**Low-profile factory transport robot**

**Who and why**
- Plant automation teams want a driverless carrier that drives under a standing parts rack, picks it up and takes it to the next station. Today people push the racks or wait for a fork-lift.
- The teams repair it themselves and connect their own 24 V fixtures and network devices to it.
- Volume: 60 a year.

**What it must fit**
- Racks: 1,200 mm square, 1,100 mm clear between the legs, flat underside 580 mm above the floor.
- Charger: 48 V, 30 A. Its contacts meet the right side, as seen from the front, 320 mm ahead of mid-length, 189 and 245 mm above the floor.
- The charger's steadying shoes come in over both flanks 100 mm behind mid-length, 70 to 130 mm above the floor, and press down with up to 50 N.
- Doors 2.1 m high; parking bays 1.8 m long.

**Work**
- Payload 500 kg, its centre up to 300 mm off the middle along the direction of travel.
- Rack feet raised at least 30 mm, within 5 s.
- Speed 1 m/s; laden stop within 1 m; turn on the spot inside a 2.0 m circle.
- 7.5 hours on a charge at 300 W average.
- Empty mass at most 380 kg.

**Surroundings**
- Indoor floors with 2% slopes, 10 mm hollows and 5 mm sills, crossed in both directions.
- Coolant drips and swarf fall from above.
- People share the aisles: ISO 3691-4 applies, and the vehicle must be noticed from behind goods that reach 1.2 m above the floor.
- Bodywork stands a 300 N push.

**Cost and making**
- Build cost at most €35,000.
- The maker is a sheet-metal shop with a small machine room. There is no money for moulds or press tools.
- Two fitters do final assembly.

**Design reasoning**

**A slot 1,100 wide and 580 high**

The rack fixes the outside. I make the vehicle 964 mm wide over its contact edges, which leaves 68 mm to each rack leg. Two lifting rails have their rubber tops at 564 mm when lowered, 16 mm under the rack. A 60 mm stroke takes them to 624 mm, so the feet rise 44 mm, less what the rubber gives.

My first mass budget is 300 kg, but the parts as sized add up to about 341 kg by estimate, so I take loads at that figure: 841 kg laden, or 8.25 kN.

**Two driven wheels that must keep their grip**

A steered wheel at one end with a fixed axle at the other is simple. With that axle 500 mm from the middle, though, the far corner sweeps a radius of √(1,280² + 393²) = 1,339 mm, a 2.7 m circle. Two driven wheels at mid-length, 600 mm apart, turn the vehicle about its centre. The contact edge then sweeps 1.75 m.

Four casters at the corners carry the payload. Rigid drive wheels between them would hang free in a 10 mm hollow, so each sits on a trailing rocker with 15 mm of travel each way. The spring is long and soft: 5.1 N/mm, pressed 148 mm, gives 755 N. It acts 295 mm from the pivot and the wheel 180 mm, so the tyre gets 755 × 295/180 = 1,237 N, and about 1,370 N with the drive's own weight. The rate at the tyre is only 14 N/mm.

Driving takes 165 N for 2% rolling resistance, 165 N for the slope and 252 N for 0.3 m/s²: 582 N, or 29 Nm a wheel. A 1.27 Nm servo through a 30:1 wheel gearbox at 90% gives 34 Nm, with a 70 Nm peak, and 3,000 rpm becomes 1.05 m/s. The gearbox's own 6 kN bearings carry the wheel.

Each laden caster carries (8,250 − 2,740)/4 = 1,380 N. On an uneven floor with the load off centre, one may see about 4.4 kN by estimate, so I buy 500 kg casters. They have twin wheels that roll round each other while swivelling. Swinging all four still needs 82 N at each, 561 mm from the centre: 184 Nm, plus about 80 Nm to gather speed. The drives give 204 Nm rated and 420 Nm peak, of which the tyres pass about 370 at a friction of 0.6, so a laden turn starts on peak torque.

**A load that lies outside its jacks**

One central jack under each rail would leave 2,453 N × 0.3 m = 736 Nm to two guide posts. That is about 6 kN of edge load in each 60 mm bush. I use two 25 x 5 ball screw jacks a rail, 486 mm apart. With the load 300 mm off, the nearer one pushes 2,453 × 543/486 = 2.74 kN, about 2.8 kN with the rail's weight, and the farther one holds the rail down. The posts only guide. Rubber cushions between nuts and rail let it rock, so the nuts are loaded along their axes.

Four motorised jacks would need three more servos and drives, and synchronising. The cost target decides for one servo, the same type as in the wheels. It drives a 10:1 gearbox, 24:36 spur gears, a cross shaft and two bevel gearboxes. At 3,000 rpm the rails could rise at 16.7 mm/s; I rate them at 15. The lift needs about 5.3 kN and is rated 7 kN. Its drive's current limit holds it to 12 kN, for which gears and stops are sized. Ball screws run back, so the motor brake holds the load: 5.3 kN is 4.2 Nm at the screws and 0.28 Nm at the motor, against 1.5 Nm.

The jacks stand directly over two 6 mm bulkheads, which lead the force sideways into the frame's walls.

**Sheet metal for sixty a year**

The frame is laser-cut S235, folded and welded: floor and side walls 4 mm, bulkheads and top plate 6 mm. A bolted profile frame would still need plates for casters, jacks and pivots. Every bend has an inside radius of one thickness. Holes that must line up, such as those for the rocker pivots, are reamed after welding. Corner housings and side panels are folded 2 mm DC01, since moulded covers need the tools that the brief rules out.

The lift stands on a 10 mm aluminium plate, laser cut, then drilled and reamed. The rocker arms are 15 mm S355; pins, posts and shaft are turned C45, and the gears are hobbed and case hardened. The gear guard is printed in PA12, and the rail noses are milled aluminium. Acetal pads on the side ledges take the charger's shoes.

**People, and 68 mm at each side**

A contact edge needs depth to stop the vehicle before the body touches. At the ends it leads the body by 55 mm and gives 39, of which a stop from 0.15 m/s uses 25; at higher speeds the scanners must stop the vehicle first. The same lead at the sides would make the vehicle 1,060 mm wide and leave 20 mm to each rack leg, so there it leads by only 7 mm and cannot protect alone. Two 270-degree scanners at opposite corners stand outside both faces of the base, so that their fields close all round. Over sides and corners these fields are never cut back away from a rack. Under one, empty or laden, its legs stand in the fields, and a carried rack overhangs the contact edge by 118 mm a side. So the scanners need fields for driving in and out that leave out the strips along which the legs pass, and laden ones that leave out only the legs and reach past the rack. With those for open floor and docking, that is more than the four which two pairs of wires can choose at each scanner, so this wiring must change too; what strips and legs hide, and how slowly to drive in and to turn, has to be worked out.

A stop is a watched ramp of 0.8 m/s², which takes 0.63 m from full speed. A stop button sits in each cut-back corner, clear of the rack. A glass-fibre mast with a flag from 1,434 to 1,809 mm shows over stacked goods. It stands behind the rack, so the vehicle enters front first and backs out.

**Energy, cables and drips**

A 48 V, 60 Ah lithium iron phosphate pack holds 2,880 Wh, and 7.5 hours at 300 W use 2,250. A lead battery of that energy, at roughly 35 Wh/kg, weighs 82 kg instead of 28 and takes the vehicle to 395 kg. Side contacts charge the pack through a 40 A fuse. Two connectors in the front recess bring 24 V and one of the computer's IO-Link ports to a splitter on the deck. The load sensor uses one of its ports, and two more, under caps, give 24 V to users' fixtures. Of two service sockets below the connectors, one is for a hand pendant and one leads to the vehicle computer.

Cables run through clips on cross webs and bulkheads, and those of the wheel motors have a slack bow over the rocker pivot. Gasketed deck covers and 30 mm rims round the hatches are there to keep drips off the control gear.

**What two fitters do**

They build drives, control plate and lift on the bench. The frame gets edges, casters and drives, then battery, control gear, harness and bodywork. The lift module drops onto the frame on its two dowels and is held by ten M8 screws. Deck covers slide in sideways under the rails, then come the two hoods and the mast.

For service the hoods draw out endwise and uncover the hatches over drives, battery plugs and straps. The battery leaves at the rear once the straps, the rear recess and the end plate are off.

**Check against the brief**

- Payload 500 kg, 300 mm off centre: to be tested. The jacks carry 2.8 kN of 12 and a caster about 4.4 kN of 4.9 standing still. What braking and sills add to the caster has to be worked out, and the welded frame still needs a load test.
- Rack fit: met, 68 mm a side and 16 mm above, or 6 mm where the rack's feet stand in a 10 mm hollow.
- Raising: met, 44 mm less the rubber's squeeze; all the rubber is only 12 mm thick, so more than 32 mm is left, where 30 is asked. Full stroke in 4 s.
- Speed: met, 1 m/s.
- Stop within 1 m: 0.63 m plus about 0.2 m to react; to be tested. The ramp needs a friction of 0.29 on a flat floor and 0.35 in a 15 mm hollow.
- Turn: met for size, 1.78 m with the flag. Laden torque is to be tested; a drive held to its rating might stall part way, so how long it can give its peak has to be worked out.
- 7.5 hours: met with a new pack, at 78% of capacity; one that has aged below that must be replaced.
- Charger contacts and shoes: met; the contacts sit at 189 and 245 mm, 320 mm ahead, and the shoes' 70 to 130 mm lies between pads that end at 68 mm and a body that starts at 135.
- Length and height: met, 1,560 mm (1,635 with the trailing flag) and 1,831 mm.
- Mass: about 341 kg, to be weighed. At 300 kg the tyres at full bump would press 3,160 N against a weight of 2,943 N and lift the casters, so spring preload is set after weighing.
- Slope: met, 29 of 34 Nm.
- Hollows: to be tested. The drive wheels follow with 15 mm of travel. Where one front caster alone drops 10 mm, the contact edge at that corner can sink about 17 mm. An edge 42 mm high would have only 14 mm of clearance, so this one is 37 mm high, and it and the rim behind it end 19 mm above the floor. Its stopping travel has to be tested, and the 2 mm left in a hollow checked laden, as the caster tyres flatten.
- Sills: to be tested. Two casters need 1,330 N to climb 5 mm from rest. Forwards, the drives' peak of 1,400 N leaves only 70 N for rolling resistance, so the vehicle may stall there too. Reversing takes load off the drive tyres, which then grip to about 1,230 N at a friction of 0.6. Rolling at 0.2 m/s it should cross, having 17 J for a 14 J climb. With the load 300 mm off, the climb takes up to 21 J, so the vehicle computer has to take sills at 0.3 m/s, which gives 38 J, and back off for a run-up after a stop; the model doesn't have that function yet. The casters swing round on the way, so that run-up has to be tested laden.
- Drips and swarf: to be tested. The base is open below, so no hosing down.
- 300 N push: about 145 MPa in a side panel's stay, which yields at 235; the rest to be tested.
- ISO 3691-4: missed. The scanner fields for driving under and carrying a rack, and their wiring, still have to be worked out; the rest is to be assessed.
- Seen over 1.2 m stacks: met, the flag starts at 1,434 mm.
- Users' fixtures: to be tested. One service socket is free for a network device. The deck splitter takes both connectors, so a 24 V fixture needs a port on the splitter itself: of its three, the load sensor takes one and two are spare. What current their supply can spare has to be measured with all else running.
- €35,000: not costed. One lift motor, one servo type, folded sheet and no moulds serve it, but parts and work have to be priced before release.
- Two fitters, and repair by the plant's teams: not shown. A trial build has to prove both, with the lift module hoisted by four M8 eye bolts.

**Rack legs still to settle**

The model that follows doesn't have the scanner fields for driving under and carrying a rack, nor the wiring that chooses them. They hold up its release.

design.py (build123d, millimetres) builds the pieces and their assembly, and ends with product, the parts list, where each made piece names the folder of its shop programs. Its other words: bodies: what moves as one, the first standing still; joins: how the copies of a body hold; joints: a tree, each at 0 in the pose drawn; stops: copies that meet at the end of a range; couples: gears, screws, belts and cables; rolls: how it runs on the floor; springs: their two ends; cables: drawn only; order: each copy with the way it comes from, and how far; show: about six seconds of the product at work; along: threaded on before the wire is fixed; carries: the load of its use; yearly: how many are made in a year; spec: the ratings, loads, sizes and flows of such a product; drives: what moves each axis; tools: tool points with their payload. Part 1 of 5:

FILE: design.py
"""Low-profile factory transport robot: two sprung drive wheels, four twin-wheel casters and a two-rail lift module on four screw jacks.

The front (blue spot, connector recess) faces -y. Left is -x and right is +x.
"""
from math import acos, atan, atan2, cos, degrees, hypot, pi, radians, sin, sqrt, tan

from build123d import *


# ---- Sheet and plate; every bend has an inside radius of one thickness
skin_t, panel_t, wall_t, plate_t, deck_t, block_t, heavy_t = 2, 3, 4, 6, 8, 10, 12

# ---- Red body (x and y are half sizes)
body_x, body_y, body_z0, body_z1 = 475, 725, 135, 310
facet, notch, notch_z = 38, 80, 255
rim, seam_y, seam = 78, 435, 1
recess_x, recess_y = 131, 645
recess_screw_y, recess_screw_z = 690, (184, 244)
recess_gap = 1  # at each side of a recess panel, packed with a washer at each screw
rib_w, rib_h, rib_l = 30, 20, 50
socket_at, socket_d = [(-17, 223), (3, 223)], 12
spot_x, spot_z, spot_d, spot_screws, spot_flange = 191, 212, 55, 38, 4.5
spot_tilt, spot_hole = 6, spot_d + 3  # the beam meets the floor 2 m ahead
wedge_w, wedge_t = 16, 3
front_screws = [(spot_x + u, z) for u in (-36, 36) for z in (152, 288)]
side_screw_z, housing_screw_y, panel_screw_y = (152, 263), 452, 418
stay_y = panel_screw_y / 3
lens_z, lens_h, lens_t, lens_l = 240, 15, 7, 160
lens_post_w, lens_post_root, lens_screw, light_h = 8, 150, 12, 9
stop_z, stop_screws, stop_screw_back = 282, 30, 22
pilot_z, pilot_d = 158, 16
pilot_thread, pilot_l = 18, 28
button_x, button_y, button_d = 432, -160, 22
name_plate = [(-287, 197), (-recess_x, 197), (-recess_x, body_z0), (-234, body_z0)]
name_screws = [(-262, 186), (-143, 186)]
window_y, window_z, window_w, window_h = -320, 217, 96, 116
window_screws = [(u, v) for u in (-58, 58) for v in (-45, 45)]
contact_block_l, contact_block_w, contact_block_t = 136, 132, 12
contact_z, contact_l, contact_w, contact_t, contact_screws = (-28, 28), 70, 20, 5, (-22, 22)
stud_d, stud_l, stud_spigot, stud_thread, lug_t, lug_reach_x, disc_t = 14, 20, 8, 14, 2, 13, 1.5
isolator_y, isolator_z, isolator_knob, isolator_screws = 320, 215, 14, (-32, 32)
isolator_x = body_x - isolator_knob
release_y, release_z, release_l = -320, 215, 60
hood_x, hood_z, hood_tilt, hood_screws = 43, 267, 20, (-21, 21)
display_z, display_plug_z = 240, 288
display_screws = [(u, v) for u in (-70, 70) for v in (-40, 40)]

# ---- Base and bumper
base_x, base_y, base_cut = 395, 660, 75
floor_z, rim_z0 = 58, 19  # rim and contact edge end 19 mm up: a corner can sink 17 where its caster drops into a hollow
bumper_x, bumper_depth, bumper_h, bumper_z, bumper_joint = 482, 60, 37, 37.5, 138
bumper_y = body_y + 55  # at the ends the edge can give all its travel before the body arrives
carrier_w, carrier_depth, carrier_back, edge_socket_d, edge_socket_l = 30, 12, 6, 7, 12
floor_x, floor_y, floor_cut = bumper_x - bumper_depth, bumper_y - bumper_depth, 54
dock_x, dock_y, dock_w, dock_l = 398, 100, 76, 100
dock_screws = [(407, dock_y - 30), (407, dock_y + 30)]
apron_y, apron_screws = 660, [(407, v) for v in (-540, -380, -220, 220, 380, 540)]
apron_z = floor_z + skin_t
end_plug_at, end_plug_d = (72, 100), 30

# ---- Welded frame
frame_z = 304
under_z = frame_z - plate_t
side_y, bulkhead_y, web_y, web_z = 560, 240, 60, 232
bay_y = bulkhead_y + plate_t
deck_z = 138
top_y, top_cut = body_y - skin_t - plate_t, 112
ledge_y, ledge_h, ledge_gap = 600, 16, 0.5
window_low, window_high, window_r = 160, 255, 15
bulkhead_window, centre_window = (145, 365, window_low, window_high), (-120, 120, 90, window_high + 15)
wall_window, lead_window = (275, 450, window_low, window_high + 15), (85, 215, window_low + 10, window_high - 10)
trim_t, trim_lap = 2, 5
outrigger_y, outrigger_z = 474, (141, 274)
end_screws = [(-100, -644), (100, -644)]
lifting_x, lifting_y, access_d = 370, 535, 40
splash_w, splash_y = 70, 122
riser, tag_hole, grommet_d = (172, 598), (0, -90), 24
lane_z, bow_z, tie_z, clip_drop, clip_hole = 218, 256, 241, 26, 6.5
lanes = {"plus": -352, "minus": -150, "left lamps": -134, "left safety": -118, "lift speed": -60, "lift encoder": -40, "lift motor": -20,
         "display": 102, "right safety": 118, "right lamps": 134, "battery bus": 150, "charge minus": 352, "charge plus": 368}
ties = {"plus": -342, "minus": -164, "battery bus": 164, "charge minus": 326, "charge plus": 342}  # the clips on both bulkheads
presence_bow = 40
bow_x = [0, *[s * u for s in (1, -1) for u in (20, 72, 92, 112)], presence_bow]

# ---- Casters
# Laden, each carries 1380 N on a flat floor. On an uneven one a diagonal pair takes up to 2970 N each, or one of them 4440 N with the load 300 mm off centre: they are rated 500 kg.
# The two crowned wheels roll round each other as a caster swings: 4.1 Nm at a friction of 0.6, or 82 N on the trail. Turning on the spot then asks 190 Nm of the drive wheels,
# and 80 Nm more while it gathers speed; they give 204 Nm rated and 420 Nm peak, and grip to 370 Nm, or 315 Nm in a hollow of 15 mm.
caster_x, caster_y, caster_h, caster_d, caster_w, caster_t, trail = 255, 500, 130, 100, 35, 6, 50
caster_track, caster_crown, caster_axle = 50, 3, 15
caster_holes = [(u, v) for u in (-52.5, 52.5) for v in (-40, 40)]  # standard 105 x 80 caster plate
well_d = 220

# ---- Wheel drives and rockers
wheel_d, wheel_w, wheel_x, hub_d = 200, 60, 300, 170
axle_z = wheel_d / 2
wheel_ratio, drum_d, drum_flange_d, hub_circle, hub_web = 30, 120, 160, 142, 35
arm_x, arm_t, arm_pilot, arm_circle = 240, 15, 90, 108
rocker_l, wheel_travel = 180, 15
rocker_swing = degrees(atan(wheel_travel / rocker_l))
pin_d, boss_d, boss_l, bush_d, bush_l, bush_flange = 25, 44, 100, 32, 30, 3
boss_x, end_play, run_play = arm_x + arm_t / 2, 0.5, 0.04
press, bush_play = 0.04, 0.1  # pressing closes a bush by 0.03 at most, which leaves 0.07 to run in
lug_reach = boss_l / 2 + bush_flange + end_play
keeper_flat, keeper_slot, keeper_screws = 9, (-wall_t - 0.3, 0.2), [(-14, 24), (14, 24)]
# A long, soft spring keeps the tyre's load nearly even: 5.1 N/mm and 755 N as fitted, which with the drive's own weight is 1370 N on the tyre, and 14 N less for each mm that it drops.
# Both tyres together bear 82% of the empty weight, and 94% at full bump, so the casters stay on the floor.
spring_x, spring_y, spring_d, spring_wire, spring_coils, spring_free, spring_fitted = 202, 115, 66, 6, 12, 280, 132
seat_d, seat_t, seat_spigot, seat_h, shelf_half, shelf_hole = 66, 4, 52, 14, 39, 22
spring_z = axle_z + block_t + seat_t
rod_d, rod_l, rod_z, bracket_z = 12, 250, 295, 270
buffer_d, buffer_bore, buffer_l = 32, 14, 86
motor_w, motor_l, motor_pilot, motor_circle, motor_shaft = 60, 150, 50, 70, 14  # standard 60 mm servo flange
wheel_motor_x = 210

# ---- Lift module
module_x, module_y = 393, 510
module_z = frame_z + block_t
module_screws = [(u, v) for u in (-380, 380) for v in (-260, 0, 260)]
tie_screws = [(u, v) for u in (-380, 380) for v in (-450, 450)]  # sunk; they hold the plate down when the lift meets its top stops
module_dowels, dowel_seat, dowel_slip = [(380, 130), (-380, -130)], 7.97, 8.05
module_eyes = [(u, v) for u in (-362, 362) for v in (-390, 390)]  # threads for four M8 eye bolts
lift_x, lift_wall_w, lift_y, hood_top = 219, 98, 500, 440
lift_wall_x0, lift_wall_x1 = lift_x - lift_wall_w / 2, lift_x + lift_wall_w / 2
cover_x = lift_wall_x1 - panel_t
cover_screws = [(v, z) for v in (-480, 480) for z in (342, 385, 428)]
stand_screw, plug_z = (-124, 373), 365
bridge_y, hood_gap, hood_lip, lid_screws = 25, 1, 20, [(-152, -13), (152, -13)]
rail_w, rail_t, rail_y, rail_z0, rail_z1, pad_t = 120, 3, 612, 489, 558, 6
guard_gap, guard_lap, strip_h, set_play = 3, 5, 10, 0.8  # rail to wall: the gap all round, and the overlap left at full lift
guard_y, strip_t = lift_y + guard_gap, (rail_w - lift_wall_w) / 2 - rail_t - guard_gap
nose_l, nose_face, nose_tongue = 25, (100, 54, 16), (100, 30, 25)
nose_screws = [(u, rail_y - 14) for u in (-30, 30)]
flange_d, flange_t, flange_circle, flange_spigot, shaft_y, shaft_z = 116, 11, 96, 60, 56, 388
stroke, lead, lift_ratio = 60, 5, 10
lift_wall_z = rail_z0 + stroke + guard_lap
bar_w, bar_y, bar_z = 70, 420, rail_z1 - rail_t - block_t
post_y, post_d, post_z, post_spigot, guide_bush_d, guide_bush_l = 380, 30, 375, 16, 36, 60
land_l, land_depth = 56, 0.4
post_seat_z = bar_z + land_depth
foot_d, foot_t, foot_circle, foot_spigot, guide_d, guide_bore = 78, 11, 65, 44, 52, 40
washer_d, washer_t, switch_z = 39, 6, (post_z - 3, post_z - 5 + stroke)
washer_pilot, washer_pilot_h, washer_seat = 16, 2.5, 3  # centres the stop washer in the end of its post
switch_r, switch_l = washer_d / 2 + 1, 30  # set 1 mm from the stop washer
# Two jacks a rail, each over a bulkhead, carry the load and its pitching moment; the posts only guide.
# With 500 kg lying 300 mm off centre the nearer jacks push 2.8 kN each, and the lift asks 5.3 kN as it does when centred.
jack_y, jack_w, jack_bolts = bulkhead_y + plate_t / 2, 70, [(u, v) for u in (-29, 29) for v in (-42, 42)]
ball_d, journal_d, nut_circle, carrier_h, cushion_t = 25, 20, 51, 50, 6  # standard 25 x 5 flanged ball nut
nut_z = bar_z - cushion_t - carrier_h
nut_flange_t, nut_thread = 10, 18
screw_top = nut_z + stroke + 3
bevel_w, bevel_l, bevel_hub_l, bevel_bolt = 80, 68, 72, 31
torque_grip, torque_seat, torque_l = 9.6, 14, 8
stub_d, stub_l, stub_grip = 14, 25, 22
bearing_d, radial_w = 47, 14  # bearing 6204
gear_m, gear_w, gear_hub, backlash = 2, 20, 14, 0.2
wheel_teeth, pinion_teeth, spur_x = 36, 24, 109
shaft_d, post_thread, post_washer_t, pinion_key = 22, 20, 3, (5, 2.3)
bearing_fit, shaft_float = 0.01, 0.3  # k6 journals, and end float at each flange
pinion_y = shaft_y + gear_m * (wheel_teeth + pinion_teeth) / 2
gearbox_x, gearbox_l, gearbox_pilot, gearbox_circle = 80, 75, 40, 52
stand_feet, gearbox_feet, toe_h = (-147, 129), (-44, 44), 16
# Two dowels under each stand hold the gears' centres to 0.1, and so their backlash between 0.33 and 0.47.
stand_pins, gearbox_pins = (105, -120), (-28, 28)  # the first, nearer the mesh, places the stand; the second only clocks it, in a slot
stand_slot_l, stand_slot_w, stand_lead_in = 8, 5.05, 0.4
stand_dowel_d, stand_dowel_l, stand_dowel_seat, stand_dowel_slip, stand_dowel_depth = 5, 18, 4.98, 5.02, 10
gear_guard_x, gear_guard_screws = (96, 137), [(144, 32), (144, 125)]
wall_foot_y, wall_foot_screws = 477, (-25, 20)
cover_bolts = [(u, -622) for u in (-315, 0, 315)]
bay_x, hatch_x, hatch_y, hatch_r, hatch_rim_h = 345, 162, (175, 480), 20, 30  # the openings of top plate and module plate
hatch_land = 1  # from the edge of a hatch to its rim
seam_bar_y, seam_tab_y, seam_tab_w = (482, 521), 537, 24
seam_bar_bolts, seam_bolts = [(u, -492) for u in (-240, -80, 80, 240)], [(u, -528) for u in (-300, 0, 300)]
gasket_x, gasket_y, gasket_r = 384, (514, 638), (10, 50)  # centre line of a cover's gasket: at the module, and at the end
gasket_w, gasket_t, groove_w, groove_depth = 8, 3, 10, 2  # squeezed by a third

# ---- Sensors, mast and control gear
scanner_x, scanner_y = base_x + 15, base_y + 10  # outside both faces of the base, so that the two 270 degree fields close all round
scanner_case, scanner_back, scanner_toe = 88, 42, 98
scanner_z0, scanner_z1 = 65, 111
scanner_top = scanner_z0 + 80  # a compact vehicle scanner, which ends below the signal lamp
scanner_screws = [(u, scanner_z1 + 10) for u in (-30, 30)]
scanner_feet = [(-22, 88), (22, 88)]
sensor_at, splitter_at = (-214, -612), (-155, -605)
sensor_screws, splitter_screws = [(-8, 28), (8, 28)], [(-20, 26), (20, 26)]
presence_d, presence_l = 18, 50  # M18 x 1, flush in the middle of the hood
mast_x, mast_y, mast_d, mast_z0, mast_z1 = -250, 685, 10, 330, 1825
socket_h, socket_thread, cap_depth = 76, 16, 14
flag_l, flag_h, flag_t, flag_z = 170, 375, 0.5, 1440
track_y, track_screws, tag_screws, reader_h = 595, (-65, 65), (-38, 38), 26
battery_w, battery_y0, battery_y1, battery_h = 246, 248, 625, 215
battery_z = floor_z + skin_t
strap_x, strap_y, tray_plugs = 153, (310, 460), [(u, v) for u in (-100, 100) for v in (300, 420, 540)]
foam_x, foam_t, foam_gap = 95, 4, 2.8  # squeezed by 30%
battery_guide_x, battery_guide_y, battery_guide_gap = 60, 490, 1.5
fuse_x, fuse_y, fuse_screws = 330, 551, (-36, 36)  # under the rear deck cover
junction_x, junction_y, junction_screws, junction_pitch = 218, 627, (-66, 66), 17
mount_x, mount_y, mount_h = 300, (272, 564), 15
control_z = deck_z + mount_h + plate_t
drive_at, drive_screws = [(92, -335), (-92, -335), (0, -335)], [(0, -60), (0, 60)]  # right, left, lift
contactor_at, contactor_screws = [(-118, -440), (-62, -440)], [(0, -32), (0, 32)]  # under the front hatch, as are the drives and their fuses
converter_at, safety_at, computer_at, terminal_at, board_at = (230, -335), (-160, -530), (65, -530), (70, -440), (222, -548)
precharge_at, precharge_screws = (-230, -340), [(-42, 0), (42, 0)]
release_at, release_screws = (-230, -430), [(-62, 0), (62, 0)]
relay_at, relay_screws = (-230, -290), [(-46, 0), (46, 0)]
safety_screws, computer_screws, din_screws = [(-115, 0), (115, 0)], [(-78, 0), (78, 0)], [(-55, 0), (55, 0)]
board_l, board_w, board_t, standoff_h = 130, 60, 1.6, 10
board_holes = [(u, v) for u in (-60, 60) for v in (-25, 25)]
board_plugs = [(-44, 23), (30, 23), *[(u, -23) for u in (-39, -13, 13, 39)]]  # 24 V, RS-485, four corners
led_l, led_band, led_count, led_pitch = 170, (5, 27), 6, 10  # leg, and both edges from the outside of the housing
led_holes = [(-lens_post_root - lens_screw, lens_screw), (-facet / 2 - lens_screw / sqrt(2), facet / 2 + lens_screw / sqrt(2)), (-lens_screw, lens_post_root + lens_screw)]
led_plug = (-100, led_band[1])

# ---- Metric threads: pitch and clearance hole
PITCH = {3: 0.5, 4: 0.7, 5: 0.8, 6: 1, 8: 1.25, 10: 1.5, 12: 1.75}
CLEAR = {3: 3.4, 4: 4.5, 5: 5.5, 6: 6.6, 8: 9, 10: 11, 12: 13.5}
CLINCH = {4: (5.4, 7.9, 2), 6: (8.7, 11, 4)}  # self-clinching nuts: shank, body and height
WELD_NUT = {8: (14, 6.5, 10.5, 0.9), 10: (17, 8, 12.5, 1.15)}  # DIN 929: across flats, height, hole in the plate and height of the collar
BELOW, ABOVE = (Align.CENTER, Align.CENTER, Align.MAX), (Align.CENTER, Align.CENTER, Align.MIN)
ROOT2 = sqrt(2)


# ======================================================================== sketch and feature helpers
def at_x(x):
    return Plane.YZ.offset(x)


def at_y(y):
    return Plane.XZ.offset(-y)


def at_z(z):
    return Plane.XY.offset(z)


def circle_of(count, d, start=0, centre=(0, 0)):
    """Points evenly spaced on a bolt circle."""
    angles = [radians(start + 360 * k / count) for k in range(count)]
    return [(centre[0] + d / 2 * cos(a), centre[1] + d / 2 * sin(a)) for a in angles]


def about(centre, points):
    return [(centre[0] + u, centre[1] + v) for u, v in points]


def four(x, y):
    """A point in each corner: front right, front left, rear left, rear right."""
    return [(x, -y), (-x, -y), (-x, y), (x, y)]


def octagon(x, y, cut):
    return [(x - cut, -y), (x, cut - y), (x, y - cut), (x - cut, y), (cut - x, y), (-x, y - cut), (-x, cut - y), (cut - x, -y)]


def outline(points, plane=Plane.XY):
    """A face through the points (u, v); a third number rounds that corner."""
    with BuildSketch(plane) as face:
        with BuildLine():
            Polyline([p[:2] for p in points], close=True)
        make_face()
        for u, v, *radius in points:
            if radius:
                fillet(face.vertices().sort_by_distance((u, v, 0))[0], radius[0])
    return face.sketch


def oblong(u0, u1, v0, v1, radius=0, plane=Plane.XY):
    return outline([(u, v, radius) if radius else (u, v) for u, v in ((u0, v0), (u1, v0), (u1, v1), (u0, v1))], plane)


def folded(points, t, plane=Plane.XY):
    """The section of a bent sheet: one face runs through the points, and the metal lies to its left."""
    ways = [(Vector(b) - Vector(a)).normalized() for a, b in zip(points, points[1:])]
    near, far = [], []
    for point, a, b in zip(points, [ways[0], *ways], [*ways, ways[-1]]):
        turn, left = a.cross(b).Z, Vector(-a.Y - b.Y, a.X + b.X) * (t / (1 + a.dot(b)))
        radii = [(), ()] if abs(turn) < 1e-6 else [(2 * t,), (t,)] if turn > 0 else [(t,), (2 * t,)]
        near.append((*point, *radii[0]))
        far.append((point[0] + left.X, point[1] + left.Y, *radii[1]))
    return outline(near + far[::-1], plane)


def turned(profile, mode=Mode.ADD):
    """Revolves the points (r, z) about Z."""
    revolve(outline(profile, Plane.XZ), Axis.Z, mode=mode)


def block(x0, x1, y0, y1, z0, z1, radius=0, mode=Mode.ADD):
    extrude(oblong(x0, x1, y0, y1, radius, at_z(z0)), z1 - z0, mode=mode)


def hexagon(across, z0, z1, mode=Mode.ADD):
    extrude(outline(circle_of(6, across / cos(radians(30))), at_z(z0)), z1 - z0, mode=mode)


def pegs(plane, points, d, length):
    """Round bosses that stand on the plane; a negative length hangs them under it."""
    with Locations(plane), Locations(*points):
        Cylinder(d / 2, abs(length), align=ABOVE if length > 0 else BELOW)


def holes(plane, points, d, depth=20):
    """Round holes that reach depth to each side of the plane."""
    with Locations(plane), Locations(*points):
        Cylinder(d / 2, 2 * depth, mode=Mode.SUBTRACT)


def windows(plane, spans, radius=window_r, depth=20):
    for span in spans:
        extrude(oblong(*span, radius, plane), depth, both=True, mode=Mode.SUBTRACT)


def both_sides(span):
    """A window and its mirror image."""
    return [span, (-span[1], -span[0], *span[2:])]


def middle_of(span):
    return (span[0] + span[1]) / 2, (span[2] + span[3]) / 2


def countersunk(plane, points, d, depth=20):
    """Clearance holes under the plane, sunk for ISO 10642 heads."""
    with Locations(plane), Locations(*points):
        CounterSinkHole(CLEAR[d] / 2, 1.12 * d, depth, 90)


def tapped(plane, points, d, depth):
    """Blind threads under the plane, drilled three pitches deeper."""
    core, drilled = (d - PITCH[d]) / 2, depth + 3 * PITCH[d]
    with Locations(plane), Locations(*points):
        Cylinder(d / 2, depth, align=BELOW, mode=Mode.SUBTRACT)
        Cylinder(core, drilled, align=BELOW, mode=Mode.SUBTRACT)
        with Locations((0, 0, -drilled)):
            Cone(0, core, core * tan(radians(31)), align=BELOW, mode=Mode.SUBTRACT)


def facing_down(z):
    return Plane((0, 0, z), x_dir=(1, 0, 0), z_dir=(0, 0, -1))


def sleeve(bore, outside, z0, z1, edge=0.5):
    """The profile of a ring with its four edges broken."""
    a, b = bore / 2, outside / 2
    return [(a + edge, z0), (b - edge, z0), (b, z0 + edge), (b, z1 - edge), (b - edge, z1), (a + edge, z1), (a, z1 - edge), (a, z0 + edge)]


def teeth(count, plane=Plane.XY):
    """The section of an involute gear of 20 degrees, with a tooth on +X."""
    pitch_r, pressure = gear_m * count / 2, radians(20)
    base_r, tip_r, root_r = pitch_r * cos(pressure), pitch_r + gear_m, pitch_r - 1.25 * gear_m
    involute = lambda a: tan(a) - a
    half = lambda r: (pi * pitch_r / count - backlash) / (2 * pitch_r) + involute(pressure) - involute(acos(min(base_r / r, 1)))
    polar = lambda r, a: (r * cos(a), r * sin(a))
    radii = [root_r + (tip_r - root_r) * k / 5 for k in range(6)]
    with BuildSketch(plane) as face:
        with BuildLine():
            for k in range(count):
                a, step = 2 * pi * k / count, 2 * pi / count
                Spline([polar(r, a - half(r)) for r in radii])
                ThreePointArc(polar(tip_r, a - half(tip_r)), polar(tip_r, a), polar(tip_r, a + half(tip_r)))
                Spline([polar(r, a + half(r)) for r in radii])
                ThreePointArc(polar(root_r, a + half(root_r)), polar(root_r, a + step / 2), polar(root_r, a + step - half(root_r)))
        make_face()
    return face.sketch


# ======================================================================== welded frame
ENDS = [Rot(0, 0, 0), Rot(0, 0, 180)]  # front then rear
FLIPS = [Rot(0, 0, 0), Rot(0, 180, 0), Rot(0, 0, 180), Rot(180, 0, 0)]  # carries a front right piece to each corner
side_run = floor_y - floor_cut
bumper_runs = {  # length at the back, mitre at each end, screws, sockets
    "middle": (2 * bumper_joint - 2, 0, 0, (-85, 85), (-115,)),
    "end": (floor_x - floor_cut - bumper_joint - 2, 0, 22.5, (-60, 60), (-90, 90)),
    "corner": (75, 22.5, 22.5, (-9, 9), (-23, 23)),
    "side": (2 * side_run - 2, 22.5, 22.5, range(-600, 601, 300), (25 - side_run, side_run - 25)),
}
bumper_places = {
    "middle": [end * Pos(0, floor_y, bumper_z) for end in ENDS],
    "end": [Pos(0, 0, bumper_z) * flip * Pos((floor_x - floor_cut + bumper_joint) / 2, floor_y) for flip in FLIPS],
    "corner": [Pos(0, 0, bumper_z) * flip * Pos(floor_x - floor_cut / 2, floor_y - floor_cut / 2) * Rot(0, 0, -45) for flip in FLIPS],
    "side": [Pos(s * floor_x, 0, bumper_z) * Rot(0, 0, -90 * s) for s in (1, -1)],
}
rim_screws, rim_sockets = ([place * Pos(u, -wall_t) * Rot(90, 0, 0) for run, row in bumper_places.items() for place in row for u in bumper_runs[run][k]] for k in (3, 4))


def make_floor_plate():
    """Floor of the base; its turned-down rim carries the bumper."""
    corners = octagon(floor_x - 2 * wall_t, floor_y - 2 * wall_t, floor_cut - 2 * wall_t * (2 - ROOT2))
    with BuildPart() as part:
        extrude(outline(corners), -wall_t)
        for a, b in zip(corners, corners[1:] + corners[:1]):
            run, middle = Vector(b) - Vector(a), (Vector(a) + Vector(b)) / 2
            edge = Plane(middle, x_dir=(run.Y, -run.X, 0), z_dir=-run)
            extrude(folded([(2 * wall_t, rim_z0 - floor_z), (2 * wall_t, 0), (-wall_t, 0)], wall_t, edge), run.length / 2 - 3, both=True)
        holes(Plane.XY, four(caster_x, caster_y), well_d)
        windows(Plane.XY, [(35, 350, -220, 160), (-350, -35, -220, 160)])
        windows(Plane.XY, [(300, 390, -110, 110), (-390, -300, -110, 110)], 8)  # room to pull a wheel off its gearbox
        holes(Plane.XY, [*four(*riser)[1::2], tag_hole], grommet_d)
        holes(Plane.XY, [(s * u, s * v) for s in (1, -1) for u, v in end_screws], 4)
        holes(Plane.XY, [(s * u, v) for s in (1, -1) for u, v in dock_screws + apron_screws], 4)
        holes(Plane.XY, [(u, s * track_y) for s in (1, -1) for u in track_screws] + [(0, v) for v in tag_screws], 4)
        windows(Plane.XY, [(-75, 75, 275, 560)])  # shut by the battery tray
        for row, d in ((rim_screws, CLEAR[5]), (rim_sockets, edge_socket_d + 0.5)):
            with Locations(*[Pos(0, 0, -floor_z) * place for place in row]):
                Cylinder(d / 2, 3 * wall_t, mode=Mode.SUBTRACT)
    return part.part


def make_side_wall():
    with BuildPart() as part:
        extrude(oblong(-side_y, side_y, floor_z, under_z, plane=Plane.YZ), wall_t / 2, both=True)
        windows(Plane.YZ, both_sides(wall_window) + both_sides(lead_window))
        windows(Plane.YZ, [(-42, 42, 200, window_high + 15)])
        holes(Plane.YZ, [(0, axle_z + hub_circle / 2)], 20)  # reaches each hub screw in turn
        holes(Plane.YZ, [(-rocker_l, axle_z)], access_d)  # the reamer's way to the pivot lugs
    return part.part


def make_bulkhead():
    x = base_x - wall_t
    with BuildPart() as part:
        extrude(oblong(-x, x, floor_z, under_z, plane=Plane.XZ), plate_t / 2, both=True)
        windows(Plane.XZ, [*both_sides(bulkhead_window), centre_window])
        holes(Plane.XZ, sorted({(s * u, tie_z + clip_drop) for s in (1, -1) for u in ties.values()}), clip_hole)
        holes(Plane.XZ, [(u, bow_z + clip_drop) for u in bow_x], clip_hole)
    return part.part


def make_inner_wall():
    """Wall of the battery channel; its raised end is the cheek of the recess."""
    nose, top = body_y - skin_t, body_z1 - skin_t - 0.5
    with BuildPart() as part:
        extrude(outline([(bay_y, floor_z), (base_y, floor_z), (base_y, body_z0), (nose, body_z0), (nose, top, 3), (recess_y + 2, top), (recess_y + 2, frame_z),
                         (recess_y - 4, frame_z), (recess_y - 4, deck_z), (bay_y, deck_z)], Plane.YZ), wall_t / 2, both=True)
        holes(Plane.YZ, [(recess_screw_y, z) for z in recess_screw_z], 4)
    return part.part


def make_corner_skirt():
    with BuildPart() as part:
        path = [(recess_x + wall_t, -base_y), (base_x - base_cut, -base_y), (base_x, base_cut - base_y), (base_x, -side_y)]
        extrude(folded(path, wall_t), (deck_z - floor_z) / 2, both=True)
    return part.part


scanner_turn = Pos(scanner_x, -scanner_y) * Rot(0, 0, 45)
scanner_bolts = [tuple((scanner_turn * Pos(u, v)).position)[:2] for u, v in scanner_feet]


def make_caster_deck():
    x0, x1, y1, cut = recess_x + wall_t, base_x - wall_t, base_y - wall_t, base_cut - wall_t * (2 - ROOT2)
    with BuildPart() as part:
        extrude(outline([(x0, -bay_y), (x0, -y1), (x1 - cut, -y1, 6), (x1, cut - y1, 6), (x1, -bay_y)]), deck_t / 2, both=True)
        windows(Plane.XY, [(175, 365, -405, -290)])
        holes(Plane.XY, [(riser[0], -riser[1])], grommet_d)
        holes(Plane.XY, about((caster_x, -caster_y), caster_holes), WELD_NUT[10][2])
        holes(Plane.XY, [(strap_x, -v) for v in strap_y], 8)
        holes(Plane.XY, [(mount_x, -v) for v in mount_y] + scanner_bolts, 6)
        holes(Plane.XY, [(fuse_x, v - fuse_y) for v in fuse_screws], 5)
        holes(Plane.XY, [(junction_x + u, -junction_y) for u in junction_screws], 4)
    return part.part


def make_cross_web():
    with BuildPart() as part:
        extrude(oblong(wall_t - base_x, base_x - wall_t, web_z, under_z, plane=Plane.XZ), plate_t / 2, both=True)
        holes(Plane.XZ, [(u, lane_z + clip_drop) for u in (0, *lanes.values())], clip_hole)
    return part.part


def make_pivot_lug():
    back = rocker_l - bulkhead_y
    with BuildPart() as part:
        extrude(outline([(back, -36), (28, -28, 24), (28, 38, 12), (back, 48)], Plane.YZ), block_t / 2, both=True)
        holes(Plane.YZ, [(0, 0)], pin_d)
        holes(Plane.YZ, keeper_screws, 6)
    return part.part


def make_spring_bracket():
    with BuildPart() as part:
        block(-25, 25, web_y + plate_t / 2 - spring_y, bulkhead_y - spring_y, 0, heavy_t)
        holes(Plane.XY, [(0, 0)], rod_d)
    return part.part


def make_top_plate():
    cheek = recess_x + wall_t
    with BuildPart() as part:
        extrude(outline(octagon(base_x, top_y, top_cut)), -plate_t)
        windows(Plane.XY, [(-cheek, cheek, recess_y - 4, body_y), (-cheek, cheek, -body_y, 4 - recess_y)], radius=0)
        windows(Plane.XY, [(-bay_x, bay_x, v0, v1) for v0, v1 in ((-600, -252), (-225, -80), (-45, 45), (80, 225), (252, 600))], radius=20)
        holes(Plane.XY, module_screws + tie_screws, WELD_NUT[8][2])
        holes(Plane.XY, four(lifting_x, lifting_y), WELD_NUT[10][2])  # under the deck covers: four M10 eye bolts lift the vehicle here
        holes(Plane.XY, module_dowels[:1], dowel_slip)
        with BuildSketch():  # the second dowel only clocks the module
            with Locations(module_dowels[1]):
                SlotOverall(12, 8.2, rotation=degrees(atan(module_dowels[1][1] / module_dowels[1][0])))
        extrude(amount=-plate_t, mode=Mode.SUBTRACT)
        holes(Plane.XY, [(s * u, s * v) for s in (1, -1) for u, v in cover_bolts], 6)
        holes(Plane.XY, [(s * u, s * v) for s in (1, -1) for u, v in scanner_bolts] + [(x + u, y) for x, y in four(junction_x, junction_y) for u in junction_screws], 14)  # driver access
        holes(Plane.XY, [(mast_x, mast_y)], CLEAR[8])
    return part.part


def make_housing_plate():
    x0 = recess_x + wall_t
    with BuildPart() as part:
        extrude(oblong(x0, 12 - name_screws[0][0], deck_z + 2, frame_z, plane=Plane.XZ), plate_t / 2, both=True)
        holes(Plane.XZ, [(spot_x, spot_z)], spot_hole)
        holes(Plane.XZ, front_screws, 6)
        holes(Plane.XZ, [(spot_x - spot_screws, spot_z), (spot_x + spot_screws, spot_z)], 5)
        holes(Plane.XZ, [(-u, z) for u, z in name_screws], 4)
    return part.part


def make_outrigger():
    x, middle = body_x - skin_t, sum(outrigger_z) / 2
    with BuildPart() as part:
        extrude(folded([(base_x, -outrigger_y - wall_t), (x, -outrigger_y - wall_t), (x, 16 - panel_screw_y)], wall_t), outrigger_z[1] - middle, both=True)
        holes(at_x(x), [(-v, z - middle) for v in (housing_screw_y, panel_screw_y) for z in side_screw_z], 4, 6)
    return part.part


def make_panel_stay():  # takes one of the middle screws of a side panel
    x = body_x - skin_t
    with BuildPart() as part:
        extrude(folded([(base_x, -22), (x, -22), (x, 10)], wall_t), 8, both=True)
        holes(at_x(x), [(0, 0)], 4, 6)
    return part.part


def make_splash_guard():  # keeps what a tyre throws off from the control gear and the battery
    low = floor_z + wall_t
    with BuildPart() as part:
        extrude(folded([(splash_y, low), (splash_y, web_z), (-splash_y, web_z), (-splash_y, low)], skin_t, Plane.YZ), splash_w / 2, both=True)
    return part.part


def make_battery_guide():  # keeps the battery level while it is drawn out
    low, end, step = battery_z + battery_h + battery_guide_gap, recess_y - 4, 599
    with BuildPart() as part:
        extrude(outline([(battery_guide_y, low + 4), (battery_guide_y + 15, low), (end - 15, low), (end, low + 4), (end, under_z), (step, under_z), (step, frame_z - 0.5),
                         (seam_tab_y + 10, frame_z - 0.5), (seam_tab_y - 10, under_z - 2), (battery_guide_y, under_z - 2)], Plane.YZ), plate_t / 2, both=True)
    return part.part


def make_rim_ledge():  # bears the free edge of the red rim when someone leans on it
    with BuildPart() as part:
        Box(plate_t, 2 * ledge_y, ledge_h)
    return part.part


def make_isolator_bracket():  # holds the knob flush with the side panel
    face = isolator_x + panel_t
    with BuildPart() as part:
        extrude(folded([(base_x, -65), (face, -65), (face, 65), (base_x, 65)], panel_t, Plane.XZ), 45, both=True)
        holes(at_x(face), [(0, 0)], 42, 4)
        holes(at_x(face), [(v, 0) for v in isolator_screws], CLEAR[5], 4)
    return part.part


# ======================================================================== bumper and base fittings
def both_halves(half):
    return half + [(u, -v) for u, v in half[::-1]]


slot_lip = carrier_depth - 2
carrier_section = both_halves([(0, carrier_w / 2), (carrier_depth, carrier_w / 2), (carrier_depth, 5), (slot_lip, 5), (slot_lip, 12), (carrier_back, 12)])
bumper_section = both_halves([(carrier_back + 1, 11.5), (slot_lip, 11.5), (slot_lip, 4.5), (carrier_depth, 4.5), (carrier_depth, carrier_w / 2), (0.5, carrier_w / 2), (0.5, bumper_h / 2),
                              (bumper_depth - 6, bumper_h / 2), (bumper_depth - 2, bumper_h / 2 - 2), (bumper_depth, bumper_h / 2 - 6),
                              (bumper_depth, 9.5), (bumper_depth - 1, 8), (bumper_depth, 6.5)])
bumper_chambers = [both_halves([(carrier_depth + 2, bumper_h / 2 - 3), (bumper_depth - 10, bumper_h / 2 - 3)]),
                   both_halves([(bumper_depth - 7, bumper_h / 2 - 4), (bumper_depth - 4, bumper_h / 2 - 7)])]


def mitred(run, section, chambers=()):
    """Adds one length of a profile, cut to its mitres."""
    length, start, end, *_ = bumper_runs[run]
    reach = bumper_depth + 1
    extrude(outline(section, Plane.YZ), length, both=True)
    for chamber in chambers:
        extrude(outline(chamber, Plane.YZ), length, both=True, mode=Mode.SUBTRACT)
    plan = [(-length / 2, 0), (length / 2, 0), (length / 2 + reach * tan(radians(end)), reach), (-length / 2 - reach * tan(radians(start)), reach)]
    extrude(outline(plan), bumper_h, both=True, mode=Mode.INTERSECT)


def bumper(run):
    """The rubber of a contact edge, bought made to length: the outer chamber switches within 3 mm, the inner one gives 36 mm more."""
    with BuildPart() as part:
        mitred(run, bumper_section, bumper_chambers)
    return part.part


def edge_carrier(run):
    """The aluminium C-rail in which a contact edge comes, with the sockets of its switching lips."""
    *_, bolts, sockets = bumper_runs[run]
    with BuildPart() as part:
        mitred(run, carrier_section)
        holes(Plane.XZ, [(u, 0) for u in bolts], 5, carrier_back)
        pegs(Plane.XZ, [(u, 0) for u in sockets], edge_socket_d, edge_socket_l)
    return part.part


def make_middle_bumper():
    return bumper("middle")


def make_end_bumper():
    return bumper("end")


def make_corner_bumper():
    return bumper("corner")


def make_side_bumper():
    return bumper("side")


def make_ledge_apron():
    """A glossy strip along each side, over the joint between floor plate and contact edge."""
    with BuildPart() as part:
        block(dock_x, dock_x + dock_w, -apron_y, apron_y, -skin_t / 2, skin_t / 2, radius=8)
        holes(Plane.XY, apron_screws + dock_screws, CLEAR[5])
    return part.part


def make_dock_pad():
    with BuildPart() as part:
        extrude(outline([(dock_x, -dock_l / 2), (dock_x + dock_w, -dock_l / 2, 8), (dock_x + dock_w, dock_l / 2, 8), (dock_x, dock_l / 2)]), deck_t)
        countersunk(at_z(deck_t), about((0, -dock_y), dock_screws), 4)
    return part.part


def make_end_plate():
    """Shuts the battery channel; its lip stops the battery."""
    with BuildPart() as part:
        extrude(folded([(-base_y, body_z0 - 1 - skin_t), (-base_y, floor_z), (-battery_y1 - 2, floor_z), (-battery_y1 - 2, floor_z + 20)], panel_t, Plane.YZ), recess_x - 1, both=True)
        holes(at_z(floor_z), end_screws, CLEAR[4], 4)
        holes(at_y(-base_y), [end_plug_at], end_plug_d, 4)
    return part.part


# ======================================================================== red body
notch_middle = (body_x - notch / 2 - skin_t, notch / 2 + skin_t - body_y)
notch_turn = Pos(*notch_middle) * Rot(0, 0, 45)
facet_turn = Pos(body_x - facet / 2, facet / 2 - body_y) * Rot(0, 0, 45)


def housing(spot=False, mast=False):
    """A corner housing folded from one blank: top, front with its facet, and side. Without a spot lamp it is the opposite hand."""
    t, bend = skin_t, 2 * skin_t
    x_in, y_in, x_notch, y_notch, y_end = body_x - rim, rim - body_y, body_x - notch, notch - body_y, -seam_y - seam
    with BuildPart() as part:
        extrude(outline([(recess_x, bend - body_y), (x_notch, bend - body_y), (body_x - bend, y_notch), (body_x - bend, y_end), (x_in, y_end), (x_in, y_in, 2), (recess_x, y_in)],
                        at_z(body_z1)), -t)
        extrude(folded([(10 - body_y, body_z1), (-body_y, body_z1), (-body_y, body_z0)], t, at_x(recess_x)), x_notch - recess_x)
        extrude(folded([(body_x, body_z0), (body_x, body_z1), (body_x - 10, body_z1)], t, at_y(y_end)), y_end - y_notch)
        extrude(folded([(x_notch, -body_y), (body_x - facet, -body_y), (body_x - 1, facet - 1 - body_y)], t, at_z(body_z0)), notch_z - body_z0)
        block(body_x - t, body_x, facet + 1 - body_y, y_notch, body_z0, notch_z)
        holes(at_y(-body_y), front_screws, CLEAR[6], 3)
        holes(at_x(body_x), [(-housing_screw_y, z) for z in side_screw_z], CLEAR[4], 3)
        holes(Plane(notch_turn).offset(body_z1), [(-stop_screws, stop_screw_back), (stop_screws, stop_screw_back)], CLEAR[4], 3)
        holes(Plane(facet_turn * Rot(90, 0, 0)), [(0, pilot_z)], pilot_d + 0.3, 3)
        post, light = (lens_z - lens_h / 2 - 0.2, lens_z + lens_h / 2 + 0.2), (lens_z - light_h / 2, lens_z + light_h / 2)  # windows behind the lens
        near, far = lens_post_root - lens_post_w / ROOT2 - 0.3, lens_post_root + lens_post_w / ROOT2 + t + 0.3
        windows(at_y(-body_y), [(body_x - far, body_x - near, *post), (body_x - far, body_x - facet - 8, *light)], 0, 3)
        windows(at_x(body_x), [(near - body_y, far - body_y, *post), (facet + 8 - body_y, far - body_y, *light)], 0, 3)
        windows(Plane(facet_turn * Rot(90, 0, 0)), [(-lens_post_w / 2 - 0.3, lens_post_w / 2 + 0.3, *post), (-19, 19, *light)], 0, 3)
        if mast:
            holes(at_z(body_z1), [(-mast_x, -mast_y)], 26, 3)
        if spot:
            holes(at_y(-body_y), [(spot_x, spot_z)], spot_hole, 3)
        else:
            mirror(about=Plane.YZ, mode=Mode.REPLACE)
            holes(at_y(-body_y), name_screws, CLEAR[4], 3)
    return part.part


def make_lamp_housing():
    return housing(spot=True)


def make_mast_housing():
    return housing(spot=True, mast=True)


def make_plain_housing():
    return housing()


def make_stop_bracket():
    """The black diagonal face and floor of a corner notch."""
    half, reach, top, low = 52, 30, body_z1 - skin_t, notch_z - skin_t
    with BuildPart() as part:
        extrude(folded([(32, top), (0, top), (0, notch_z), (-reach, notch_z)], skin_t, Plane.YZ), half, both=True)
        extrude(outline([(-half, 40), (-half, -skin_t), (reach - skin_t - half, -reach), (half + skin_t - reach, -reach), (half, -skin_t), (half, 40)], at_z(low)),
                top - low, mode=Mode.INTERSECT)
        holes(Plane.XZ, [(0, stop_z)], button_d + 0.3, 3)  # standard 22.3 mm button hole
        holes(at_z(top), [(-stop_screws, stop_screw_back), (stop_screws, stop_screw_back)], CLINCH[4][0], 3)
    return part.part


def round_corner(length, near, far):
    """A band along front, facet and side of a corner, between two distances inside the skin; the origin is where front and side would meet."""
    lean = tan(radians(22.5))
    edge = lambda d: [(-length, d), (-facet - d * lean, d), (-d, facet + d * lean), (-d, length)]
    return edge(near) + edge(far)[::-1]


def make_light_lens():
    """An opal strip round the corner, lit from behind along its whole length; three posts reach in on the diagonal and carry the LED board."""
    band, half = round_corner(lens_l, -lens_t, 0), lens_post_w / 2
    with BuildPart() as part:
        extrude(outline([(*p, r) for p, r in zip(band, (4, 10, 10, 4))] + band[4:]), lens_h / 2, both=True)
        for centre, root in zip(led_holes, (lens_screw * ROOT2 + half, lens_screw + 1, lens_screw * ROOT2 + half)):
            extrude(oblong(-half, half, -root, 5, plane=Plane(Pos(*centre) * Rot(0, 0, 45))), lens_h / 2, both=True)
        tapped(facing_down(-lens_h / 2), [(u, -v) for u, v in led_holes], 3, 8)
    return part.part


def make_led_board():
    with BuildPart() as part:
        extrude(outline(round_corner(led_l, *led_band)), board_t)
        holes(Plane.XY, led_holes, 3.2)
    return part.part


def make_spot_wedge():  # one on each side of a lamp's ear, so that the screw stays square
    half, rise = wedge_w / 2, wedge_w / 2 * tan(radians(spot_tilt))
    with BuildPart() as part:
        extrude(outline([(-half, 0), (half, 0), (half, wedge_t + rise), (-half, wedge_t - rise)], Plane.YZ), half, both=True)
        holes(Plane.XY, [(0, 0)], CLEAR[5])
    return part.part


panel_screws = [(v, z) for v in (-panel_screw_y, -stay_y, stay_y, panel_screw_y) for z in side_screw_z]


def side_panel(charging):
    """A channel whose lower return shuts the way from the side to the drive wheel."""
    with BuildPart() as part:
        extrude(folded([(body_x - rim, body_z0), (body_x, body_z0), (body_x, body_z1), (body_x - rim, body_z1)], skin_t, Plane.XZ), seam_y, both=True)
        holes(at_x(body_x), panel_screws, CLEAR[4], 3)
        holes(at_z(body_z1), [(button_x, button_y if charging else -button_y)], button_d + 0.3, 3)
        if charging:
            windows(at_x(body_x), [(window_y - window_w / 2, window_y + window_w / 2, window_z - window_h / 2, window_z + window_h / 2)], 12, 3)
            holes(at_x(body_x), about((window_y, window_z), window_screws), CLEAR[5], 3)
        else:
            holes(at_x(body_x), [(-isolator_y, isolator_z)], 64, 3)
            holes(at_x(body_x), [(-release_y, release_z)], button_d + 0.3, 3)
    return part.part


def make_right_panel():
    return side_panel(charging=True)


def make_left_panel():
    return side_panel(charging=False)


def make_contact_block():
    with BuildPart() as part:
        block(-contact_block_l / 2, contact_block_l / 2, -contact_block_w / 2, contact_block_w / 2, -contact_block_t, 0)
        holes(Plane.XY, window_screws, 5)
        holes(Plane.XY, [(u, v) for u in contact_screws for v in contact_z], CLEAR[5])
        holes(Plane.XY, [(0, v) for v in contact_z], stud_d + 1)
    return part.part


def make_charging_contact():
    with BuildPart() as part:
        block(-contact_l / 2, contact_l / 2, -contact_w / 2, contact_w / 2, 0, contact_t, radius=4)
        countersunk(at_z(contact_t), [(u, 0) for u in contact_screws], 5)
        holes(Plane.XY, [(0, 0)], stud_spigot + 0.1)
    return part.part


stud_profile = [(0, -stud_l), (stud_d / 2 - 0.5, -stud_l), (stud_d / 2, 0.5 - stud_l), (stud_d / 2, 0), (stud_spigot / 2, 0), (stud_spigot / 2, contact_t - 1),
                (stud_spigot / 2 - 0.5, contact_t - 0.5), (0, contact_t - 0.5)]


def make_contact_stud():
    """Brazed into a contact; the cable's lug is screwed to its end, so that the current and the clamping force pass through metal only."""
    with BuildPart() as part:
        turned(stud_profile)
        tapped(facing_down(-stud_l), [(0, 0)], 6, stud_thread)
    return part.part


def make_name_plate():
    with BuildPart() as part:
        extrude(outline([(u, v, 1) for u, v in name_plate], Plane.XZ), skin_t)
        holes(Plane.XZ, name_screws, CLEAR[4])
        holes(Plane.XZ, [(-u, z) for u, z in front_screws if z < spot_z], CLEAR[6])
    return part.part


hood_places = [Pos(s * hood_x, -recess_y, hood_z) * Rot(90, 0, 0) * Rot(0, 0, -s * hood_tilt) for s in (1, -1)]


def recess_panel(front):
    """Back, sides and sill of a recess."""
    back, half = panel_t - recess_y, recess_x - recess_gap
    with BuildPart() as part:
        extrude(folded([(half, 10 - body_y), (half, back), (-half, back), (-half, 10 - body_y)], panel_t, at_z(frame_z)), body_z0 + 12 - frame_z)
        extrude(folded([(-body_y, body_z0), (back, body_z0), (back, body_z0 + 20)], panel_t, Plane.YZ), half - 2 * panel_t, both=True)
        holes(Plane.YZ, [(-recess_screw_y, z) for z in recess_screw_z], CLEAR[4], recess_x + 1)
        if front:
            holes(at_y(back), socket_at, socket_d + 0.3, 4)
            for place in hood_places:
                holes(Plane(place), [(0, 0)], 22, 4)
                holes(Plane(place), [(0, v) for v in hood_screws], CLEAR[4], 4)
        else:
            holes(at_y(back), about((0, display_z), display_screws), CLEAR[4], 4)
            holes(at_y(back), [(0, display_plug_z)], 16, 4)
    return part.part


def make_front_recess():
    return recess_panel(front=True)


def make_rear_recess():
    return recess_panel(front=False)


def make_recess_rib():
    """A stub of tube in each lower corner of a recess; it ties the sill to the cheek."""
    with BuildPart() as part:
        extrude(oblong(-rib_w / 2, rib_w / 2, -rib_h / 2, rib_h / 2, 3, Plane.XZ), rib_l / 2, both=True)
        windows(Plane.XZ, [(skin_t - rib_w / 2, rib_w / 2 - skin_t, skin_t - rib_h / 2, rib_h / 2 - skin_t)], 1, rib_l)
    return part.part


def gasket_line(grow, z):
    """The centre line of a cover's gasket, moved outward by grow."""
    x, near, far = gasket_x + grow, grow - gasket_y[0], -grow - gasket_y[1]
    small, large = (r + grow for r in gasket_r)
    return outline([(-x, far, large), (x, far, large), (x, near, small), (-x, near, small)], at_z(z))

def make_cover_gasket():
    """Closed-cell foam; it lies on the top plate and the seam bar, all round the opening."""
    with BuildPart() as part:
        extrude(gasket_line(gasket_w / 2, 0), -gasket_t)
        extrude(gasket_line(-gasket_w / 2, 0), -gasket_t, mode=Mode.SUBTRACT)
    return part.part


def deck_cover(front):
    with BuildPart() as part:
        block(-module_x, module_x, -recess_y, -module_y - seam, -plate_t, 0, radius=2)
        extrude(gasket_line(groove_w / 2, -plate_t) - gasket_line(-groove_w / 2, -plate_t), groove_depth, dir=(0, 0, 1), mode=Mode.SUBTRACT)
        countersunk(Plane.XY, cover_bolts, 6)
        countersunk(Plane.XY, seam_bolts, 4)
        if front:
            holes(Plane.XY, about(sensor_at, sensor_screws) + about(splitter_at, splitter_screws), 4)
    return part.part


def make_front_cover():
    return deck_cover(front=True)


def make_rear_cover():
    return deck_cover(front=False)


# ======================================================================== wheel drives
def make_rocker_arm():
    with BuildPart() as part:
        with BuildSketch():
            with BuildLine():
                CenterArc((0, 0), 70, 0, 360)
                CenterArc((-rocker_l, 0), 32, 0, 360)
            make_hull()
        extrude(amount=arm_t)
        extrude(outline([(30, -55), (spring_y + shelf_half, -20, 10), (spring_y + shelf_half, 22, 10), (30, 55)]), arm_t)
        holes(Plane.XY, [(0, 0)], arm_pilot)
        holes(Plane.XY, [(-rocker_l, 0)], boss_d + 0.4)
        holes(Plane.XY, circle_of(8, arm_circle, 22.5), CLEAR[8])
    return part.part


boss_profile = sleeve(bush_d, boss_d, -boss_l / 2, boss_l / 2, 0.8)
pivot_bush_profile = [(pin_d / 2 + 0.5, -bush_l), (bush_d / 2 - 0.5, -bush_l), ((bush_d + press) / 2, 2 - bush_l), ((bush_d + press) / 2, 0), (21, 0), (21, bush_flange - 0.5),
                      (20.5, bush_flange), (pin_d / 2 + 0.5, bush_flange), (pin_d / 2, bush_flange - 0.5), (pin_d / 2, 0.5 - bush_l)]
pin_l, pin_r = 2 * (lug_reach + block_t) + 14, (pin_d - bush_play) / 2
pin_profile = [(0, -12), (pin_r - 1, -12), (pin_r, -11), (pin_r, pin_l - 14), (pin_r - 1, pin_l - 12), (0, pin_l - 12)]
hub_profile = [(drum_flange_d / 2 + 1, 0), (hub_d / 2 - 1, 0), (hub_d / 2, 1), (hub_d / 2, wheel_w - 1), (hub_d / 2 - 1, wheel_w), (80, wheel_w), (79.5, wheel_w - 0.5), (79.5, 10 + hub_web),
               (drum_d / 2 + 0.5, 10 + hub_web), (drum_d / 2, 9.5 + hub_web), (drum_d / 2, 11), (drum_d / 2 + 1, 10), (drum_flange_d / 2 + 0.5, 10), (drum_flange_d / 2 + 0.5, 0.5)]
tyre_profile = [(hub_d / 2 + 1.1, 0), (wheel_d / 2 - 4, 0), (wheel_d / 2, 4), (wheel_d / 2, wheel_w - 4), (wheel_d / 2 - 4, wheel_w), (hub_d / 2 + 1.1, wheel_w),
                (hub_d / 2 + 0.1, wheel_w - 1), (hub_d / 2 + 0.1, 1)]


def seat_profile(bore):
    return [(bore / 2 + 0.5, 0), (seat_d / 2 - 0.5, 0), (seat_d / 2, 0.5), (seat_d / 2, seat_t), (seat_spigot / 2, seat_t), (seat_spigot / 2, seat_h - 1), (seat_spigot / 2 - 1, seat_h),
            (bore / 2 + 0.5, seat_h), (bore / 2, seat_h - 0.5), (bore / 2, 0.5)]


lower_seat_profile, upper_seat_profile = seat_profile(24), seat_profile(13.5)


def revolved(profile):
    with BuildPart() as part:
        turned(profile)
    return part.part


def make_pivot_boss():
    return revolved(boss_profile)


def make_pivot_bush():
    return revolved(pivot_bush_profile)


def make_pivot_pin():
    with BuildPart() as part:
        turned(pin_profile)
        block(-pin_d, pin_d, keeper_flat, pin_d, *keeper_slot, mode=Mode.SUBTRACT)
    return part.part


def make_keeper_plate():
    with BuildPart() as part:
        block(-24, 24, keeper_flat + 0.3, 34, 0, wall_t, radius=2)
        holes(Plane.XY, keeper_screws, CLEAR[6])
    return part.part


def make_spring_shelf():
    with BuildPart() as part:
        extrude(outline([(-shelf_half, -shelf_half, 30), (arm_x - spring_x, -shelf_half), (arm_x - spring_x, shelf_half), (-shelf_half, shelf_half, 30)]), block_t)
        holes(Plane.XY, [(0, 0)], shelf_hole)
    return part.part


def make_lower_seat():
    return revolved(lower_seat_profile)


def make_upper_seat():
    return revolved(upper_seat_profile)


def make_spring():
    with BuildPart() as part:
        Cylinder(spring_d / 2, spring_fitted, align=ABOVE)
        holes(Plane.XY, [(0, 0)], spring_d - 2 * spring_wire, spring_fitted)
    return part.part


def make_buffer():
    with BuildPart() as part:
        Cylinder(buffer_d / 2, buffer_l, align=ABOVE)
        holes(Plane.XY, [(0, 0)], buffer_bore, buffer_l)
    return part.part


def make_droop_stop():
    """Screws onto the spring rod under the shelf, and is set by a lock nut."""
    with BuildPart() as part:
        hexagon(27, 0, heavy_t)
        holes(Plane.XY, [(0, 0)], rod_d)
    return part.part


def make_wheel_hub():
    with BuildPart() as part:
        turned(hub_profile)
        holes(Plane.XY, circle_of(8, hub_circle), CLEAR[8], wheel_w)
    return part.part


def make_tyre():
    return revolved(tyre_profile)


# ======================================================================== lift module
foot_holes = circle_of(4, foot_circle, 45)
guides, jacks, rail_lines = four(lift_x, post_y), four(lift_x, jack_y), [(lift_x, 0), (-lift_x, 0)]
foot_bolts = [p for centre in guides for p in about(centre, foot_holes)] + [p for centre in jacks for p in about(centre, jack_bolts)]
stand_bolts = [(s * (cover_x - block_t / 2), v) for s in (1, -1) for v in stand_feet] + [(gearbox_x + block_t / 2, pinion_y + v) for v in gearbox_feet]
stand_dowels = [(s * (cover_x - block_t / 2), v) for s in (1, -1) for v in stand_pins] + [(gearbox_x + block_t / 2, pinion_y + v) for v in gearbox_pins]
wall_bolts = [(s * (lift_x + u), v) for s in (1, -1) for v in (-wall_foot_y, wall_foot_y) for u in wall_foot_screws]
switch_hole = (lift_x, 62 - post_y)


def make_module_plate():
    with BuildPart() as part:
        block(-module_x, module_x, -module_y, module_y, 0, block_t, radius=2)
        holes(Plane.XY, module_screws, CLEAR[8])
        countersunk(at_z(block_t), tie_screws, 8)
        holes(Plane.XY, module_dowels, dowel_seat)
        holes(Plane.XY, guides, foot_spigot + 0.3)
        holes(Plane.XY, [switch_hole, (0, 0)], grommet_d)
        windows(Plane.XY, [(-hatch_x, hatch_x, -hatch_y[1], -hatch_y[0]), (-hatch_x, hatch_x, *hatch_y)], hatch_r)  # the way to drives, contactors, drive fuses, battery plugs and straps
        for points, d in ((gear_guard_screws + [(u, s * v) for s in (1, -1) for u, v in seam_bar_bolts], 4), (stand_bolts, 5), (stand_dowels, stand_dowel_seat), (foot_bolts + wall_bolts, 6), (module_eyes, 8)):
            holes(Plane.XY, points, d)
    return part.part
